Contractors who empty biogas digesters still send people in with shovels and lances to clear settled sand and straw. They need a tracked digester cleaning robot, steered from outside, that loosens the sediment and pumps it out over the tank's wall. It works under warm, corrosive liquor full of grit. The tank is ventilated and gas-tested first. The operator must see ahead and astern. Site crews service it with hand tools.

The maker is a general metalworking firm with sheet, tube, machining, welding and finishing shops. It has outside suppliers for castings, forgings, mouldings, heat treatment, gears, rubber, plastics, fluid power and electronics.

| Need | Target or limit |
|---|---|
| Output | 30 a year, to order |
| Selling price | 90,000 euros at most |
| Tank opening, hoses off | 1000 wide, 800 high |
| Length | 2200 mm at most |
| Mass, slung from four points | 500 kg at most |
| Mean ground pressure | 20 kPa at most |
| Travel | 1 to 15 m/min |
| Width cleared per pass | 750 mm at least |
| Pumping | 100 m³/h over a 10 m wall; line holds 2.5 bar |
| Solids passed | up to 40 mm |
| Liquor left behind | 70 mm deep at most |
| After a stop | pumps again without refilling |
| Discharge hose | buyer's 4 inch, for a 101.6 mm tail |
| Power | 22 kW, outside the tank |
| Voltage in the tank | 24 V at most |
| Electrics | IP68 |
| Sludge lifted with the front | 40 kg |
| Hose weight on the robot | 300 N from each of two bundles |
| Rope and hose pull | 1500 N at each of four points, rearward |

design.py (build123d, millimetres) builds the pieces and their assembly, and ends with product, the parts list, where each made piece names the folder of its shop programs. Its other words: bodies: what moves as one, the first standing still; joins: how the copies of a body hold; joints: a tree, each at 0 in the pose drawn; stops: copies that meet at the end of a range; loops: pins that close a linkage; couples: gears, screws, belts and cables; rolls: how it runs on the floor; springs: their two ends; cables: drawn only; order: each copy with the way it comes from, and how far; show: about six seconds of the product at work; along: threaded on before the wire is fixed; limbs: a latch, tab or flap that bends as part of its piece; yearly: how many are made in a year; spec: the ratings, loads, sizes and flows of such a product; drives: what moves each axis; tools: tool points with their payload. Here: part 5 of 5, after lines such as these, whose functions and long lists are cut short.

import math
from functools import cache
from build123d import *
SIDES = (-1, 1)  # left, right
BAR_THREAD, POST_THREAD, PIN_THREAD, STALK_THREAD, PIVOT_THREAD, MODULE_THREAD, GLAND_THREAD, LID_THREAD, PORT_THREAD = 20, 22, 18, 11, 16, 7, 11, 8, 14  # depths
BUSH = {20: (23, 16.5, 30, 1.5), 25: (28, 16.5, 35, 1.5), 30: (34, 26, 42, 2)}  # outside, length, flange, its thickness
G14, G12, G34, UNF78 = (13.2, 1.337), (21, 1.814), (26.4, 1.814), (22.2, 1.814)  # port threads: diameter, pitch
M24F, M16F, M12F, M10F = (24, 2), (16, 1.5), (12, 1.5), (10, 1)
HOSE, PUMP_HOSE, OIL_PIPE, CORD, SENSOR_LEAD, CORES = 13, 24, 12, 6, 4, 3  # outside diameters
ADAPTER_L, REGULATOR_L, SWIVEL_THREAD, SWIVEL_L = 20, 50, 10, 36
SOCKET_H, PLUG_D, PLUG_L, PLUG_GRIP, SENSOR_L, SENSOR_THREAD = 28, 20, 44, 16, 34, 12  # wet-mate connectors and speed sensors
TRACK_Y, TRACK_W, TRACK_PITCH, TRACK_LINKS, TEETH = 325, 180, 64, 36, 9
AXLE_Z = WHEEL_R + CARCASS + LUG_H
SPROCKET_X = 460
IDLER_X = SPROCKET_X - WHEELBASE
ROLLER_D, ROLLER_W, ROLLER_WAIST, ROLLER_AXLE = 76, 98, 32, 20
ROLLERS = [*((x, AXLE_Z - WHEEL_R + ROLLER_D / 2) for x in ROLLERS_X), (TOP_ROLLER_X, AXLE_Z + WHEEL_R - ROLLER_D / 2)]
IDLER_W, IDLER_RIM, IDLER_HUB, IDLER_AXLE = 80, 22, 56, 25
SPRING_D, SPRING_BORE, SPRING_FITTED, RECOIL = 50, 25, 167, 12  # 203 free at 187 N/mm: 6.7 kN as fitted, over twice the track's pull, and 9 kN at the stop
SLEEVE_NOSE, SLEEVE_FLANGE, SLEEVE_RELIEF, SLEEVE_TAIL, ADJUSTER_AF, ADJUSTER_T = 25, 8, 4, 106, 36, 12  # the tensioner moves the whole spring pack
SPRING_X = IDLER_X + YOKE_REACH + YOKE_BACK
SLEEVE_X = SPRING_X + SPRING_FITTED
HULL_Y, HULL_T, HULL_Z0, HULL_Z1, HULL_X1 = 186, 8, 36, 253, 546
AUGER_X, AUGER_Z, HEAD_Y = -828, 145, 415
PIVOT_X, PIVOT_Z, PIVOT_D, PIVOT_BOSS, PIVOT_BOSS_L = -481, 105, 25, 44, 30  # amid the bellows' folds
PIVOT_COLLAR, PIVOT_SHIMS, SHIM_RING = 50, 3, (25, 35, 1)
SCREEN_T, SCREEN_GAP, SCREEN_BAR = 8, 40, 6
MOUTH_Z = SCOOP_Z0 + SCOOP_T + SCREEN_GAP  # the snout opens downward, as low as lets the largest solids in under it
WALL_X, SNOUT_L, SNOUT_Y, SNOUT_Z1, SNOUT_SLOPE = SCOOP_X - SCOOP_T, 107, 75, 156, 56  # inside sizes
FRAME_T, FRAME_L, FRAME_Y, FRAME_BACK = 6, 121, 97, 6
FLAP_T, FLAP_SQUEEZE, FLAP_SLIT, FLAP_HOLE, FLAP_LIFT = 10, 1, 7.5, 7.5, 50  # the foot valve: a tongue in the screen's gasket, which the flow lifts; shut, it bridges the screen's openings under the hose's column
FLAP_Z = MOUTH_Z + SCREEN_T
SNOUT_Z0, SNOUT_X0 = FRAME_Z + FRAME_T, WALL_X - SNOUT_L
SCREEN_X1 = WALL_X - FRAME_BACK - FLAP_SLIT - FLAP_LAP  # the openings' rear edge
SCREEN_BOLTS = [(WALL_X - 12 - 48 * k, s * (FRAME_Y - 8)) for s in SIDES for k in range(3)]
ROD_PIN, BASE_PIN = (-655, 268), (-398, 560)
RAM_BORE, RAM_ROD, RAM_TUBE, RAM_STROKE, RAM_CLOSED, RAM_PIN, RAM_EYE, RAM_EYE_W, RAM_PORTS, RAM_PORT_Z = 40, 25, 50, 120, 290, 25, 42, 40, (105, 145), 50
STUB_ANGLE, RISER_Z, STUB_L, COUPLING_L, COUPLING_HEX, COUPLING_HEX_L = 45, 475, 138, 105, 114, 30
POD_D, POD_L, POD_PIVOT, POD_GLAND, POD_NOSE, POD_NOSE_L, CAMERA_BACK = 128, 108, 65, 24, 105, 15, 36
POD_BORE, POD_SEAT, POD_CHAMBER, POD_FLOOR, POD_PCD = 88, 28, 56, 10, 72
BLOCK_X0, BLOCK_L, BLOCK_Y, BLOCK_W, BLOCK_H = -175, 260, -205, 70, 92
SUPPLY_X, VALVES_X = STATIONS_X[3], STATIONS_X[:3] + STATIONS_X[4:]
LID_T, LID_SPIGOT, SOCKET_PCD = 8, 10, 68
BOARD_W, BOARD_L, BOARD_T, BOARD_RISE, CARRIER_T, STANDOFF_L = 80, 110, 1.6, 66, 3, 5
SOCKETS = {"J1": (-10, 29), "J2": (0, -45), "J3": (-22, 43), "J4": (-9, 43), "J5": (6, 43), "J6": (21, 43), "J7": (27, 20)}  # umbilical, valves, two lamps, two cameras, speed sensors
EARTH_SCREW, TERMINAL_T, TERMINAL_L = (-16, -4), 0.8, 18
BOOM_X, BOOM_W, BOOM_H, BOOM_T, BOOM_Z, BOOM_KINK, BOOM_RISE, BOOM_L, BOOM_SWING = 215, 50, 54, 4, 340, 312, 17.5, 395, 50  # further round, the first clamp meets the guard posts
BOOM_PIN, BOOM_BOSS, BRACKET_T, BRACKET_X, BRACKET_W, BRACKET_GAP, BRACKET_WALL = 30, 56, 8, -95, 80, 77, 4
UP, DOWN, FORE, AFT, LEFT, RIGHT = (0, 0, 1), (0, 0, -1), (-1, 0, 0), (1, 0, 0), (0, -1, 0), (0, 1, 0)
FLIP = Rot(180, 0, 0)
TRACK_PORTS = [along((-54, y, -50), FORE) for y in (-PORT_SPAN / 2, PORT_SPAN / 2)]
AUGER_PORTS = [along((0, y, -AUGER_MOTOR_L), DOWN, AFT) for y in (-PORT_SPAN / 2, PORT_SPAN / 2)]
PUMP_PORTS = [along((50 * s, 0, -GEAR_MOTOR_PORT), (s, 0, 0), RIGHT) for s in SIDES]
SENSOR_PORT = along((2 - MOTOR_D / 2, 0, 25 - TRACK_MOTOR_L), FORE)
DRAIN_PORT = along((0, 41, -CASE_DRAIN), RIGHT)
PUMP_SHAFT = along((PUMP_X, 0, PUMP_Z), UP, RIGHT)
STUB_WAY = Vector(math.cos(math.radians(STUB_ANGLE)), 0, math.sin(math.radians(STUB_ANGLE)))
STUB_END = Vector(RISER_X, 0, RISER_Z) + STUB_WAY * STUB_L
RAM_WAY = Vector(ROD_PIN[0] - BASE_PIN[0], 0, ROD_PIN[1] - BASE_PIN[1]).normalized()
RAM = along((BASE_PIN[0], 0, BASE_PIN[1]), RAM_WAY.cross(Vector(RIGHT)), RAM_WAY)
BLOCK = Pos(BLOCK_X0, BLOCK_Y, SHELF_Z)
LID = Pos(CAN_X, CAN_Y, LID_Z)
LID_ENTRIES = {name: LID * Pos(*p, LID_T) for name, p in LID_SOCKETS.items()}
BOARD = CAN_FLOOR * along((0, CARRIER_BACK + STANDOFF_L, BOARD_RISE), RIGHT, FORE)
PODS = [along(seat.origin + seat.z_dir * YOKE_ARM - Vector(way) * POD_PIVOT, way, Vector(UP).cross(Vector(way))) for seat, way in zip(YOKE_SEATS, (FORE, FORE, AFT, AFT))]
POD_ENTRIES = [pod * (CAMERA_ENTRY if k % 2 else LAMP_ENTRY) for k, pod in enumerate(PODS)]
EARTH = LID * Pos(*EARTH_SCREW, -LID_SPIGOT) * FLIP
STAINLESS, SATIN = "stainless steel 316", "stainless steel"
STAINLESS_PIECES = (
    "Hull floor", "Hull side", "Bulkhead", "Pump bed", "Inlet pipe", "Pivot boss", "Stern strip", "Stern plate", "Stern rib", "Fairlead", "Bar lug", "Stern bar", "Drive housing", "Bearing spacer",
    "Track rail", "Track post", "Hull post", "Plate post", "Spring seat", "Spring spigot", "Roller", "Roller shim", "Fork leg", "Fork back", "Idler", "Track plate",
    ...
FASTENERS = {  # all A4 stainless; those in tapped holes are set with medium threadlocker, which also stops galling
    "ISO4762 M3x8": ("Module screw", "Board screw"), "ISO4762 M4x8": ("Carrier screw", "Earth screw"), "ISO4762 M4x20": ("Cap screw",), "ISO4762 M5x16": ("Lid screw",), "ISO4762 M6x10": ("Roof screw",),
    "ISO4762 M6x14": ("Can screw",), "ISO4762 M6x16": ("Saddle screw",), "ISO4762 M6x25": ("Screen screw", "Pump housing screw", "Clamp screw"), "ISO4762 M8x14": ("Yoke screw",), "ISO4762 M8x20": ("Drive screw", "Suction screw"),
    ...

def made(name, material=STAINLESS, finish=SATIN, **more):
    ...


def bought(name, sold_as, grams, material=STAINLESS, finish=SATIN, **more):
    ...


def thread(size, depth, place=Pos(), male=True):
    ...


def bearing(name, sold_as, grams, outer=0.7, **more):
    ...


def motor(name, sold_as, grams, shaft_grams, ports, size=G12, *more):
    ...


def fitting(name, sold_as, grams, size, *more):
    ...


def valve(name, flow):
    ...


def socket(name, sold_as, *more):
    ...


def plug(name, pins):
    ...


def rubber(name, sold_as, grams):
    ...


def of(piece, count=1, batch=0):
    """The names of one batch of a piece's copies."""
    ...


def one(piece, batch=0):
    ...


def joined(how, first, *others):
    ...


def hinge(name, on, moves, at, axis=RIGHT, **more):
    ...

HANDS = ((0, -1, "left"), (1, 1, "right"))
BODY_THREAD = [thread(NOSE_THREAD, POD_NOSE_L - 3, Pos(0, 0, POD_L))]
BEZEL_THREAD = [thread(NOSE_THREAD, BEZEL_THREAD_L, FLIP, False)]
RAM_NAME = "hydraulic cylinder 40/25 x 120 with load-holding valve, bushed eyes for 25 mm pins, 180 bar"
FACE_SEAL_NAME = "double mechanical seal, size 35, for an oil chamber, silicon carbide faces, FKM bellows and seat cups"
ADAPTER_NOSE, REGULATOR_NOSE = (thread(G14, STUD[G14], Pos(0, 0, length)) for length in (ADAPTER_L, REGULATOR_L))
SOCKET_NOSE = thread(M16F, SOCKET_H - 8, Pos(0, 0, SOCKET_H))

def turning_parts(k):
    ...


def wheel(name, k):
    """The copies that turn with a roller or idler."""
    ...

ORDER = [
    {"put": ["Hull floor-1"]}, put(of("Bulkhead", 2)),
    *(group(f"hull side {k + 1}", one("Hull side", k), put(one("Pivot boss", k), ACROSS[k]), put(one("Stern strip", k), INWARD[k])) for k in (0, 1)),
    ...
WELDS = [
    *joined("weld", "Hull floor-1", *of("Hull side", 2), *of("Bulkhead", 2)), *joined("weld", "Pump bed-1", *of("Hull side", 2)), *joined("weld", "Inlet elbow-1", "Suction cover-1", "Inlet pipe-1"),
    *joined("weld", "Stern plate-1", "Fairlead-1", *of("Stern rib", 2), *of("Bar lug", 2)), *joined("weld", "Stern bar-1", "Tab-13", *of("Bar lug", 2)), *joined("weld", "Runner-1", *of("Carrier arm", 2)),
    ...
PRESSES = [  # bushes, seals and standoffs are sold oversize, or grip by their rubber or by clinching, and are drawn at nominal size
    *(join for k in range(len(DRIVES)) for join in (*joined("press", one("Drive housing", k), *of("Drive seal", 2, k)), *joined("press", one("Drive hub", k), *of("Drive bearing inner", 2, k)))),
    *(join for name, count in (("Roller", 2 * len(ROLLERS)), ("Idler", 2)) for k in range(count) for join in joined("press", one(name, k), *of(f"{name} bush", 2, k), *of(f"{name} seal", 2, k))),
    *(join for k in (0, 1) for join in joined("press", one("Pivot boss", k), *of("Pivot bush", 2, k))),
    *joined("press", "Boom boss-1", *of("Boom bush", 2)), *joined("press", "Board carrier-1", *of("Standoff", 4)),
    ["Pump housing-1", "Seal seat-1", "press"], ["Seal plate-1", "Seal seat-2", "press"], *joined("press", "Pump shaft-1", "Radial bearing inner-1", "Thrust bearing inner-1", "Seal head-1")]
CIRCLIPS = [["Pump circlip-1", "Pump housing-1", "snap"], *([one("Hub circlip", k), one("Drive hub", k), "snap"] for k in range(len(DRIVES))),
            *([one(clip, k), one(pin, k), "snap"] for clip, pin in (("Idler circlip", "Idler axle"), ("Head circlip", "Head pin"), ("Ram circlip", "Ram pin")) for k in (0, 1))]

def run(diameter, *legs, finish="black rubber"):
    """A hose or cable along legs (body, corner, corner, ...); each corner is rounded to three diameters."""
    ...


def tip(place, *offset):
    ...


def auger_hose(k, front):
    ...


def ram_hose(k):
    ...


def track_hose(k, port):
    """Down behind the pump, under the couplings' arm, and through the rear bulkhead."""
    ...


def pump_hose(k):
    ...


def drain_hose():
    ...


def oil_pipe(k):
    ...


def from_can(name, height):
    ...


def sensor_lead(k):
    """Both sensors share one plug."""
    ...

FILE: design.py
def to_lamp(k, lane):
    below = tip(POD_ENTRIES[k], 0, 0, 46)
    return [(below.X, lane, below.Z), below, tip(PODS[k], 0, 0, POD_GLAND), tip(PODS[k], 0, 0, POD_L - POD_SEAT)]


def to_camera(k):
    return [tip(POD_ENTRIES[k], 0, 0, 58), tip(PODS[k], 0, 0, POD_L - POD_SEAT - 20)]


def earth_lead():
    start, end = tip(LID_ENTRIES["J1"], 0, 0, -LID_T - LID_SPIGOT), tip(EARTH, TERMINAL_L, 0, TERMINAL_T + 2.4)
    return run(2, ("frame", start, start + Vector(DOWN) * 8, end + Vector(AFT) * 8, end), finish="green plastic")


def board_lead(name, *corners):
    """From its socket by way of corners (x, y, depth under the lid) to its plug. Each hangs in a loop, so that the lid can be lifted and laid aside."""
    start, end = tip(LID_ENTRIES[name], 0, 0, -LID_T - LID_SPIGOT), tip(BOARD, *SOCKETS[name], BOARD_T + 8)
    return run(CORES, ("frame", start, start + Vector(DOWN) * 11, *(tip(LID, x, y, -LID_SPIGOT - depth) for x, y, depth in corners), end + Vector(RIGHT) * 10, end))


def hanging(x, depth=20):
    return (x, 33, depth), (x, 33, 100), (x, 13, 100)


def valve_socket(k, side):
    return tip(BLOCK, VALVES_X[k] + 8 * side, 22, BLOCK_H + 79)


HARNESS = valve_socket(4, 0) + Vector(RIGHT) * 7
CABLES = [
    *(hose(k, n) for hose in (auger_hose, track_hose) for k in (0, 1) for n in (0, 1)), *(line(k) for line in (ram_hose, pump_hose, oil_pipe) for k in (0, 1)), drain_hose(),
    run(CORD, ("frame", *from_can("J4", 550), (70, -150, 550), (-240, -150, 550), *to_lamp(0, -150))),
    run(CORD, ("frame", *from_can("J5", 540), (148, -130, 540), (72, -85, 500), (72, 150, 500), (-275, 150, 490), *to_camera(1))),
    run(CORD, ("frame", *from_can("J3", 540), (170, -125, 540), (85, -80, 500), (85, 150, 500), *to_lamp(2, 170))),
    run(CORD, ("frame", *from_can("J6", 540), *to_camera(3))),
    run(CORD, ("frame", *from_can("J2", 536), *((HARNESS.X, HARNESS.Y + 30, z) for z in (536, HARNESS.Z)), HARNESS)),
    *(run(CORD, ("frame", valve_socket(k + 1, -1), valve_socket(k, 1))) for k in range(4)), *(sensor_lead(k) for k in (0, 1)), earth_lead(),
    board_lead("J1", (18, 10, 14), *hanging(17, 40)), board_lead("J3", *hanging(25)), board_lead("J4", *hanging(5, 40)), board_lead("J5", *hanging(-4, 14)), board_lead("J6", *hanging(-12, 16)),
    board_lead("J7", *hanging(-22, 40)), board_lead("J2", (-38, 7, 110), (-36, 27, 110), (-34, 28, 50), (-16, 41, 50), (-16, 41, 119))]


def travel(distance):
    return {"roll": distance, **{f"{hand} track": 360 * distance / (TEETH * TRACK_PITCH) for _, _, hand in HANDS}}


product = {
    "name": "Tracked digester cleaning robot",
    "yearly": 30,
    "pieces": {
        **{name: piece for stainless in STAINLESS_PIECES for name, piece in made(stainless).items()},
        **{name: piece for hardened in ("Sprocket", "Drive hub", "Roller axle", "Idler axle") for name, piece in made(hardened, "stainless steel 420").items()},
        **{name: piece for plastic in ("Slide pad", "Roller washer", "Idler washer") for name, piece in made(plastic, "acetal (POM)", "black plastic").items()},
        **made("Tension sleeve", threads=[thread(M24F, SLEEVE_TAIL - SLEEVE_RELIEF, Pos(0, 0, SLEEVE_FLANGE + SLEEVE_TAIL))]),
        **made("Volute", "cast iron", "dark grey paint"), **made("Impeller", "ductile iron", "dark grey paint"),
        **made("Pump gasket", "rubber NBR", "black rubber"), **made("Foot flap", "rubber NBR", "black rubber"), **made("Window gasket", "rubber FKM", "black rubber"), **made("Control board", "FR4", "green plastic"),
        **made("Lamp body", "aluminium 6063-T6", "aluminium", threads=BODY_THREAD), **made("Camera body", "aluminium 6061-T6", "aluminium", threads=BODY_THREAD), **made("Camera cap", "aluminium 6061-T6", "aluminium"),
        **made("Lamp bezel", "aluminium 6061-T6", "aluminium", threads=BEZEL_THREAD), **made("Camera bezel", "aluminium 6061-T6", "aluminium", threads=BEZEL_THREAD),
        **made("Scoop gusset"),
        **{name: {"bought": size, "material": STAINLESS, "finish": SATIN} for size, names in FASTENERS.items() for name in names},
        **bought("Track", "rubber track 180 x 64 x 36 with steel cords and cores", 15500, "rubber NR", "black rubber"),
        **bought("Recoil spring", "die spring ISO 10243 50 x 203, extra heavy, 187 N/mm, epoxy coated", 1450, "spring steel", "yellow paint"),
        **motor("Track motor", "orbital roller motor, hydraulic, 200 cm3, SAE A flange, 25 mm shaft, high-pressure shaft seal, port for a speed sensor, 300 N m at 115 bar", 6200, 380,
                TRACK_PORTS, G12, thread(M12F, PORT_THREAD, SENSOR_PORT, False)),
        **motor("Auger motor", "orbital hydraulic motor 100 cm3, SAE A flange, 25 mm shaft, high-pressure shaft seal, end ports, 190 N m at 140 bar", 5400, 380, AUGER_PORTS),
        **motor("Pump motor", "hydraulic gear motor 28 cm3, SAE A flange for M10, 20 mm shaft, with case drain and overrun check valve, 64 N m at 160 bar", 5200, 220,
                PUMP_PORTS, G34, thread(G14, PORT_THREAD, DRAIN_PORT, False)),
        **bought("Ram barrel", RAM_NAME, 2600, "steel", "grey paint", threads=[thread(G14, PORT_THREAD, Pos(x, 0, RAM_PORT_Z), False) for x in RAM_PORTS]), **bought("Ram rod", RAM_NAME, 1400, "steel, hard chromed", "chrome"),
        **bearing("Drive bearing", "taper roller bearing 32008 X, 40 x 68 x 19", 270, 0.3, material="bearing steel 100Cr6", finish="bright steel"), **bearing("Radial bearing", "ball bearing 6207-2RS C3, 35 x 72 x 17", 290),
        **bearing("Thrust bearing", "double-row angular contact ball bearing 3207-2RS C3, 35 x 72 x 27", 440),
        **rubber("Drive seal", "rotary shaft seal 50 x 72 x 8, pressure type for 3 bar, FKM, stainless spring", 37),
        **rubber("Roller seal", "rotary shaft seal 20 x 35 x 7, type AS, FKM, stainless spring", 9), **rubber("Idler seal", "rotary shaft seal 25 x 40 x 7, type AS, FKM, stainless spring", 11),
        **bought("Oil plug", "taper screw plug DIN906 M10x1, A4", 4, threads=[thread(M10F, 8, Pos(0, 0, -0.5))]),
        **bought("Seal seat", FACE_SEAL_NAME, 45, "silicon carbide", "dark grey plastic"), **bought("Seal head", FACE_SEAL_NAME, 150),
        **{name: piece for bush, bore in (("Pivot bush", PIVOT_D), ("Idler bush", IDLER_AXLE), ("Roller bush", ROLLER_AXLE), ("Boom bush", BOOM_PIN))
           for name, piece in bought(bush, "flanged plain bush {} x {} x {}, flange {}, plastic".format(bore, *BUSH[bore]), bore / 6, "acetal (POM) with solid lubricant", "dark grey plastic").items()},
        **bought("Hub shim", "shim ring DIN 988 40 x 50 x 1, stainless, picked to fill the room behind the circlip", 5.6), **bought("Hub circlip", "shaft circlip DIN 471 40 x 1.75, stainless", 6), **bought("Pump circlip", "bore circlip DIN 472 72 x 2.5, stainless", 18),
        **bought("Idler circlip", "shaft circlip DIN 471 25 x 1.2, stainless", 2), **bought("Head circlip", "shaft circlip DIN 471 25 x 1.2, stainless", 2),
        **bought("Ram circlip", "shaft circlip DIN 471 25 x 1.2, stainless", 2), **bought("Pivot shim", "shim ring DIN 988 25 x 35 x 1, stainless", 3.7),
        **bought("Impeller key", "parallel key DIN6885 A 8 x 7 x 22, stainless", 10), **bought("Impeller lock washer", "wedge lock washer pair M10, A4", 2), **bought("Stop washer", "small washer ISO 7092, 10.5 x 18 x 1.6, A4", 2),
        **rubber("Motor O-ring", "O-ring 82 x 2 FKM", 1.6), **rubber("Pump O-ring", "O-ring 74 x 3 FKM", 3), **rubber("Suction O-ring", "O-ring 196 x 3 FKM", 8), **rubber("Lid O-ring", "O-ring 88 x 3 FKM", 4),
        **rubber("Cap O-ring", "O-ring 50 x 3 FKM", 2), **rubber("Valve O-ring", "O-ring 19.2 x 2.46 FKM, 90 Shore", 0.6),
        **bought("Tow eye", "ring bolt M10 x 25, ring 58 x 8, A4, for 2.3 kN", 90, threads=[thread((10, 1.5), 25)]), **bought("Inlet elbow", "weld elbow 90 deg, 101.6 x 3, R 100, 316L", 1150),
        **bought("Suction bellows", "reinforced rubber suction bellows DN100 with cuffs, seven folds", 420, "rubber NBR", "black rubber"), **bought("Band clamp", "T-bolt hose clamp 104-112, A4", 110),
        **{name: piece for end in ("Track hose end", "Ram hose end", "Drain swivel end")
           for name, piece in bought(end, "crimped hose end with swivel nut G1/4, DN6", 50, threads=[thread(G14, SWIVEL_THREAD, FLIP, False)]).items()},
        **fitting("Track adapter", "stud adapter G1/2 to G1/4 with pressure-compensated flow regulator, 6 l/min, free reverse flow", 190, G12, REGULATOR_NOSE),
        **fitting("Drain adapter", "stud adapter G1/4, with seal", 35, G14, ADAPTER_NOSE),
        **fitting("Ram restrictor", "stud adapter G1/4 with 0.8 mm restrictor, with seal", 40, G14, ADAPTER_NOSE), **fitting("Pipe coupling", "flat-face stud coupling ISO 8434-3, G1/2, for 12 x 1.5 pipe", 110, G12),
        **fitting("Valve hose end", "crimped hose end G1/4, DN6", 50, G14), **fitting("Drain hose end", "banjo hose end G1/4, DN6", 90, G14), **fitting("Pump hose end", "banjo hose end G3/4, DN16", 300, G34),
        **fitting("Pipe banjo", "banjo coupling G1/2, for 12 x 1.5 pipe, 250 bar", 190, G12),
        **fitting("Auger hose elbow", "banjo hose end G1/2, DN6", 170, G12), **fitting("Pump hose elbow", "banjo hose end G3/4, DN16", 300, G34),
        **fitting("Quick coupling", "flat-face coupling plug ISO 16028, G1/2, 250 bar", 160, G12), **fitting("Tank coupling", "flat-face coupling socket ISO 16028, G1/2, 250 bar", 330, G12),
        **fitting("Pump coupling", "flat-face coupling plug ISO 16028, G3/4, 250 bar", 260, G34), **fitting("Return coupling", "flat-face coupling socket ISO 16028, G3/4, 250 bar", 450, G34),
        **fitting("Drain coupling", "flat-face coupling plug ISO 16028, G1/4, 250 bar", 70, G14),
        **bought("Gallery plug", "screw plug DIN 908 M16 x 1.5 with seal", 20, threads=[thread(M16F, 9)]), **bought("Cross plug", "screw plug DIN 908 M10 x 1 with seal", 7, threads=[thread(M10F, 8)]),
        **valve("Valve", "23 l/min"), **valve("Track valve", "fine spool, 4 l/min at 10 bar"),
        **bought("Speed sensor", "speed sensor for orbital motors, 180 pulses a turn, 24 V 20 mA, M12 x 1.5 with seal, IP68, moulded lead", 45, threads=[thread(M12F, SENSOR_THREAD)]),
        **bought("Gland", "cable gland M12 x 1.5, cable 3 to 6.5 mm, IP68, stainless", 18, threads=[thread(M12F, 8)]),
        **socket("Umbilical socket", "keyed wet-mate supply socket, 10 pins, 24 V 10 A"), **socket("Valve socket", "keyed wet-mate bulkhead socket, 12 pins", SOCKET_NOSE), **plug("Valve plug", 12),
        **socket("Lid socket", "keyed wet-mate bulkhead socket, 4 pins", SOCKET_NOSE), **plug("Cable plug", 4),
        **socket("Sensor socket", "keyed wet-mate bulkhead socket, 5 pins", SOCKET_NOSE), **plug("Sensor plug", 5),
        **bought("Earth terminal", "crimp ring terminal M4, 1.5-2.5 mm2", 0.8, "copper, tinned", "tin"), **bought("Earth washer", "serrated lock washer DIN 6798 A 4.3, A4", 0.2),
        **bought("LED module", "LED module 24 V 15 W with driver and reflectors", 60, "aluminium", "chrome"), **bought("Camera module", "2 megapixel wide-angle camera module 24 V 2 W", 55, "ABS", "black plastic"),
        **bought("Window", "toughened glass disc 100 x 8", 157, "glass", "grey glass"), **bought("Pod spacer", "nylon spacer 8.4 x 18 x 6", 1.4, "PA6", "grey plastic")},
    "bodies": {
        "frame": ["Hull floor-1"],
        **{f"{hand} sprocket": [*turning_parts(k), one("Track motor shaft", k), one("Sprocket", k), *of("Sprocket screw", 8, k)] for k, _, hand in HANDS},
        **{f"{hand} fork": [*of("Fork leg", 2, k), *(one(p, k) for p in ("Fork back", "Spring spigot", "Tension rod", "Tension nut", "Idler axle", "Idler circlip"))] for k, _, hand in HANDS},
        **{f"{hand} idler": wheel("Idler", k) for k, _, hand in HANDS},
        **{f"roller {r + 1}": wheel("Roller", r) for r in range(2 * len(ROLLERS))},
        "head": ["Scoop-1", "Runner-1", "Scoop spigot-1", "Snout frame-1", "Snout roof-1", "Foot flap-1", "Inlet screen-1", "Inlet baffle-1", *of("Carrier tie", 3), "Band clamp-1", "Ram pin-1", "Ram circlip-1",
                 *of("Scoop gusset", 4), *of("Screen screw", len(SCREEN_BOLTS)), *of("Skid bolt", 4), *of("Skid nut", 4), *of("Auger hose elbow", 4),
                 *(c for p in ("Scoop end", "Snout side", "Skid", "Hood", "Lift arm", "Hinge lug", "Carrier arm", "Pin boss", "Carrier tube", "Carrier ring", "Auger motor", "Head pin", "Head circlip") for c in of(p, 2)),
                 *of("Drive housing", 2, 1), *of("Drive seal", 4, 1), *of("Oil plug", 2, 1), *of("Motor O-ring", 2, 1), *of("Pivot shim", 2 * PIVOT_SHIMS), *of("Drive bearing outer", 4, 1), *of("Motor screw", 4, 1), *of("Drive screw", 12, 1)],
        **{f"{hand} drum": [*turning_parts(k + 2), one("Auger motor shaft", k), one("Drum", k), one("Drum web", k), one(f"{hand.title()} flight"), *of("Drum screw", 8, k)] for k, _, hand in HANDS},
        "ram barrel": ["Ram barrel-1", *of("Ram restrictor", 2), *of("Ram hose end", 2)], "ram rod": ["Ram rod-1"],
        "impeller": ["Pump shaft-1", "Pump motor shaft-1", "Radial bearing inner-1", "Thrust bearing inner-1", "Seal head-1", "Impeller key-1", "Impeller-1", "Impeller retainer-1", "Impeller lock washer-1", "Impeller bolt-1"],
        "boom": ["Boom boss-1", "Boom top-1", "Boom bottom-1", "Stop peg-1", "Tail guide-1", *of("Boom side", 2), *of("Boom bush", 2), *of("Clamp shell", 4), *of("Clamp screw", 12), *of("Clamp nut", 12)]},
    "joins": [*WELDS, *PRESSES, *CIRCLIPS, *joined("press", "Suction bellows-1", "Inlet pipe-1", "Scoop spigot-1"), *joined("clamp", "Suction bellows-1", *of("Band clamp", 2))],  # the cuffs are stretched on

    "joints": [
        *(hinge(f"{hand} track", "frame", f"{hand} sprocket", (SPROCKET_X, s * TRACK_Y, AXLE_Z), LEFT) for _, s, hand in HANDS),
        *({"name": f"{hand} recoil", "type": "slide", "on": "frame", "moves": f"{hand} fork", "at": [IDLER_X, s * TRACK_Y, AXLE_Z], "axis": list(AFT), "range": [0, RECOIL]} for _, s, hand in HANDS),
        *(hinge(f"{hand} idler", f"{hand} fork", f"{hand} idler", (IDLER_X, s * TRACK_Y, AXLE_Z), LEFT) for _, s, hand in HANDS),
        *(hinge(f"roller {len(ROLLERS) * k + r + 1}", "frame", f"roller {len(ROLLERS) * k + r + 1}", (x, s * TRACK_Y, z), LEFT) for k, s, _ in HANDS for r, (x, z) in enumerate(ROLLERS)),
        hinge("head lift", "frame", "head", (PIVOT_X, 0, PIVOT_Z), range=[-5, 25], flexes="Suction bellows-1"),  # the ends of the ram's stroke
        hinge("ram swing", "frame", "ram barrel", RAM.position),
        {"name": "ram stroke", "type": "slide", "on": "ram barrel", "moves": "ram rod", "at": [ROD_PIN[0], 0, ROD_PIN[1]], "axis": list(RAM_WAY)},
        *(hinge(f"{hand} auger", "head", f"{hand} drum", (AUGER_X, s * HULL_Y, AUGER_Z), LEFT) for _, s, hand in HANDS),
        hinge("pump", "frame", "impeller", PUMP_SHAFT.position, UP),
        hinge("boom swivel", "frame", "boom", (BOOM_X, 0, BOOM_Z), UP, range=[-BOOM_SWING, BOOM_SWING], holds_by="load")],
    "limbs": [{"name": "foot flap", "of": "Foot flap-1", "box": [[SNOUT_X0 + FLAP_T, FLAP_SLIT / 2 - SNOUT_Y, FLAP_Z - 1], [WALL_X - FRAME_BACK - FLAP_SLIT / 2, SNOUT_Y - FLAP_SLIT / 2, SNOUT_Z0]],
               "at": [SNOUT_X0 + FLAP_T, 0, FLAP_Z + FLAP_T / 2], "axis": list(LEFT), "range": [0, FLAP_LIFT]}],
    "loops": [{"between": ["ram rod", "head"], "at": [ROD_PIN[0], 0, ROD_PIN[1]], "axis": list(RIGHT)}],
    "stops": [*({"joint": "boom swivel", "at": s * BOOM_SWING, "between": ["Stop peg-1", "Bracket top-1"]} for s in SIDES),
              *({"joint": f"{hand} recoil", "at": 0, "between": [one("Tension nut", k), one("Tension sleeve", k)]} for k, _, hand in HANDS),
              *({"joint": f"{hand} recoil", "at": RECOIL, "between": [one("Spring spigot", k), one("Tension sleeve", k)]} for k, _, hand in HANDS)],
    "couples": [{"follows": joint, "drive": f"{hand} track", "between": [copy, one("Sprocket", k)], "belt": one("Track", k)} for k, _, hand in HANDS
                for joint, copy in [(f"{hand} idler", one("Idler", k)), *((f"roller {r + 1}", one("Roller", r)) for r in range(len(ROLLERS) * k, len(ROLLERS) * (k + 1)))]],
    "rolls": {"along": list(FORE), "wheels": []},
    "springs": [{"copy": one("Recoil spring", k), "from": ["frame", [SLEEVE_X, s * TRACK_Y, AXLE_Z]], "to": [f"{hand} fork", [SPRING_X, s * TRACK_Y, AXLE_Z]]} for k, s, hand in HANDS],
    "drives": [
        *({"joint": f"{hand} track", "by": [one("Track motor", k), one("Track motor shaft", k)], "rated": 300, "peak": 365, "speed": 156, "brake": False} for k, _, hand in HANDS),  # 15 m/min
        *({"joint": f"{hand} auger", "by": [one("Auger motor", k), one("Auger motor shaft", k)], "rated": 190, "peak": 190, "speed": 720, "brake": False} for k, _, hand in HANDS),
        {"joint": "head lift", "by": ["Ram barrel-1", "Ram rod-1"], "rated": 1950, "peak": 1950, "speed": 8, "brake": True},  # 10.7 kN of pull on 203 of lever; its brake is the load-holding valve
        {"joint": "pump", "by": ["Pump motor-1", "Pump motor shaft-1"], "rated": 64, "peak": 64, "speed": 13200, "brake": False}],
    "tools": [{"on": "Scoop-1", "at": [AUGER_X, 0, AUGER_Z], "payload_kg": 40}],  # sludge carried in the head
    # Oil: two circuits of the 22 kW station outside the tank, through five couplings that can't be swapped. The pump motor takes 65 l/min, at 115 bar in work and 160 at most (12.5 kW); its case drains by a line of its own.
    #   The manifold is held at 140 bar and passes 28 l/min in work (6.5 kW); five proportional valves meter it to the left auger, right auger, ram, right track and left track.
    #   The station reports the pump's pressure over the link; above 115 bar the controller cuts the manifold's flow, to 7 l/min at 160 bar, so that the oil carries 19 kW at most.
    #   A track takes 0.35 to 5.2 l/min for 1 to 15 m/min: its valve has a fine spool, a regulator in each motor port caps the flow at 6 l/min, and the controller holds the speed by the motor's sensor.
    # Earth: a core of the umbilical, from its socket to a screw of its own under the can's lid, bonds the body to the station and the tank.
    # 24 V logic rail, 1.55 A: station, umbilical socket, J1, fuse F1. It feeds two lamps (0.63 A each; J3 and J4, switched by Q11), two cameras (0.1 A each; J5 and J6, their video passes to J1),
    #   two speed sensors (0.02 A each; J7, their pulses reach U1 through dividers) and U3.
    # 24 V valve rail, 4.2 A: the same inlet, fuse F2. It feeds ten coils (0.83 A each, one a valve at a time; J2 and the harness along the valves, pulsed by Q1 to Q10).
    # 5 V rail, 0.05 A: U3 feeds the controller U1 and the RS-485 link U2 to the station's wireless remote. The motors have no brakes; a centred valve holds them.
    # Every cable plugs into the can's lid from outside, and both fuses sit in holders. The speed sensors' plugs, on the lid and on the board, have five pins and fit no other socket.
    # Stop: the buttons on the remote and the station drop the station's safety relay, which cuts the 24 V and the oil pump's contactor: the valves' springs centre them. So does a lost link.
    "cables": CABLES,
    "order": ORDER,
    "show": [{"move": {"head lift": 22}, "seconds": 1}, {"light": True, "seconds": 0.3},
             {"move": {"head lift": 0, "foot flap": FLAP_LIFT, "pump": 720, "left auger": 360, "right auger": 360}, "seconds": 1.2},
             {"move": {**travel(290), "pump": 2160, "left auger": 1080, "right auger": 1080, "boom swivel": 35}, "seconds": 2, "steady": True},
             {"move": {**travel(0), "pump": 3240, "left auger": 1620, "right auger": 1620, "boom swivel": -35, "head lift": 15}, "seconds": 2, "steady": True}],
    "spec": {"grams": 410000,
             "volts": 24, "ip": 68,
             "loads": [*({"on": copy, "newtons": 300, "way": list(DOWN)} for copy in ("Tail guide-1", "Discharge coupling-1")), *({"on": eye, "newtons": 1500, "way": list(AFT)} for eye in (*of("Tow eye", 2), *of("Rope lug", 2))),
                       {"in": "Manifold-1", "bar": 140}],
             "flows": [{"of": "water", "bar": 2.5, "in": [SCREEN_X1 - SCREEN_GAP / 2, 0, MOUTH_Z + SCREEN_T / 2], "out": list(STUB_END + STUB_WAY * (COUPLING_L - 10)),
                        "open": {"foot flap": FLAP_LIFT}, "shut": {"foot flap": 0}, "bore": SCREEN_GAP}]},
}
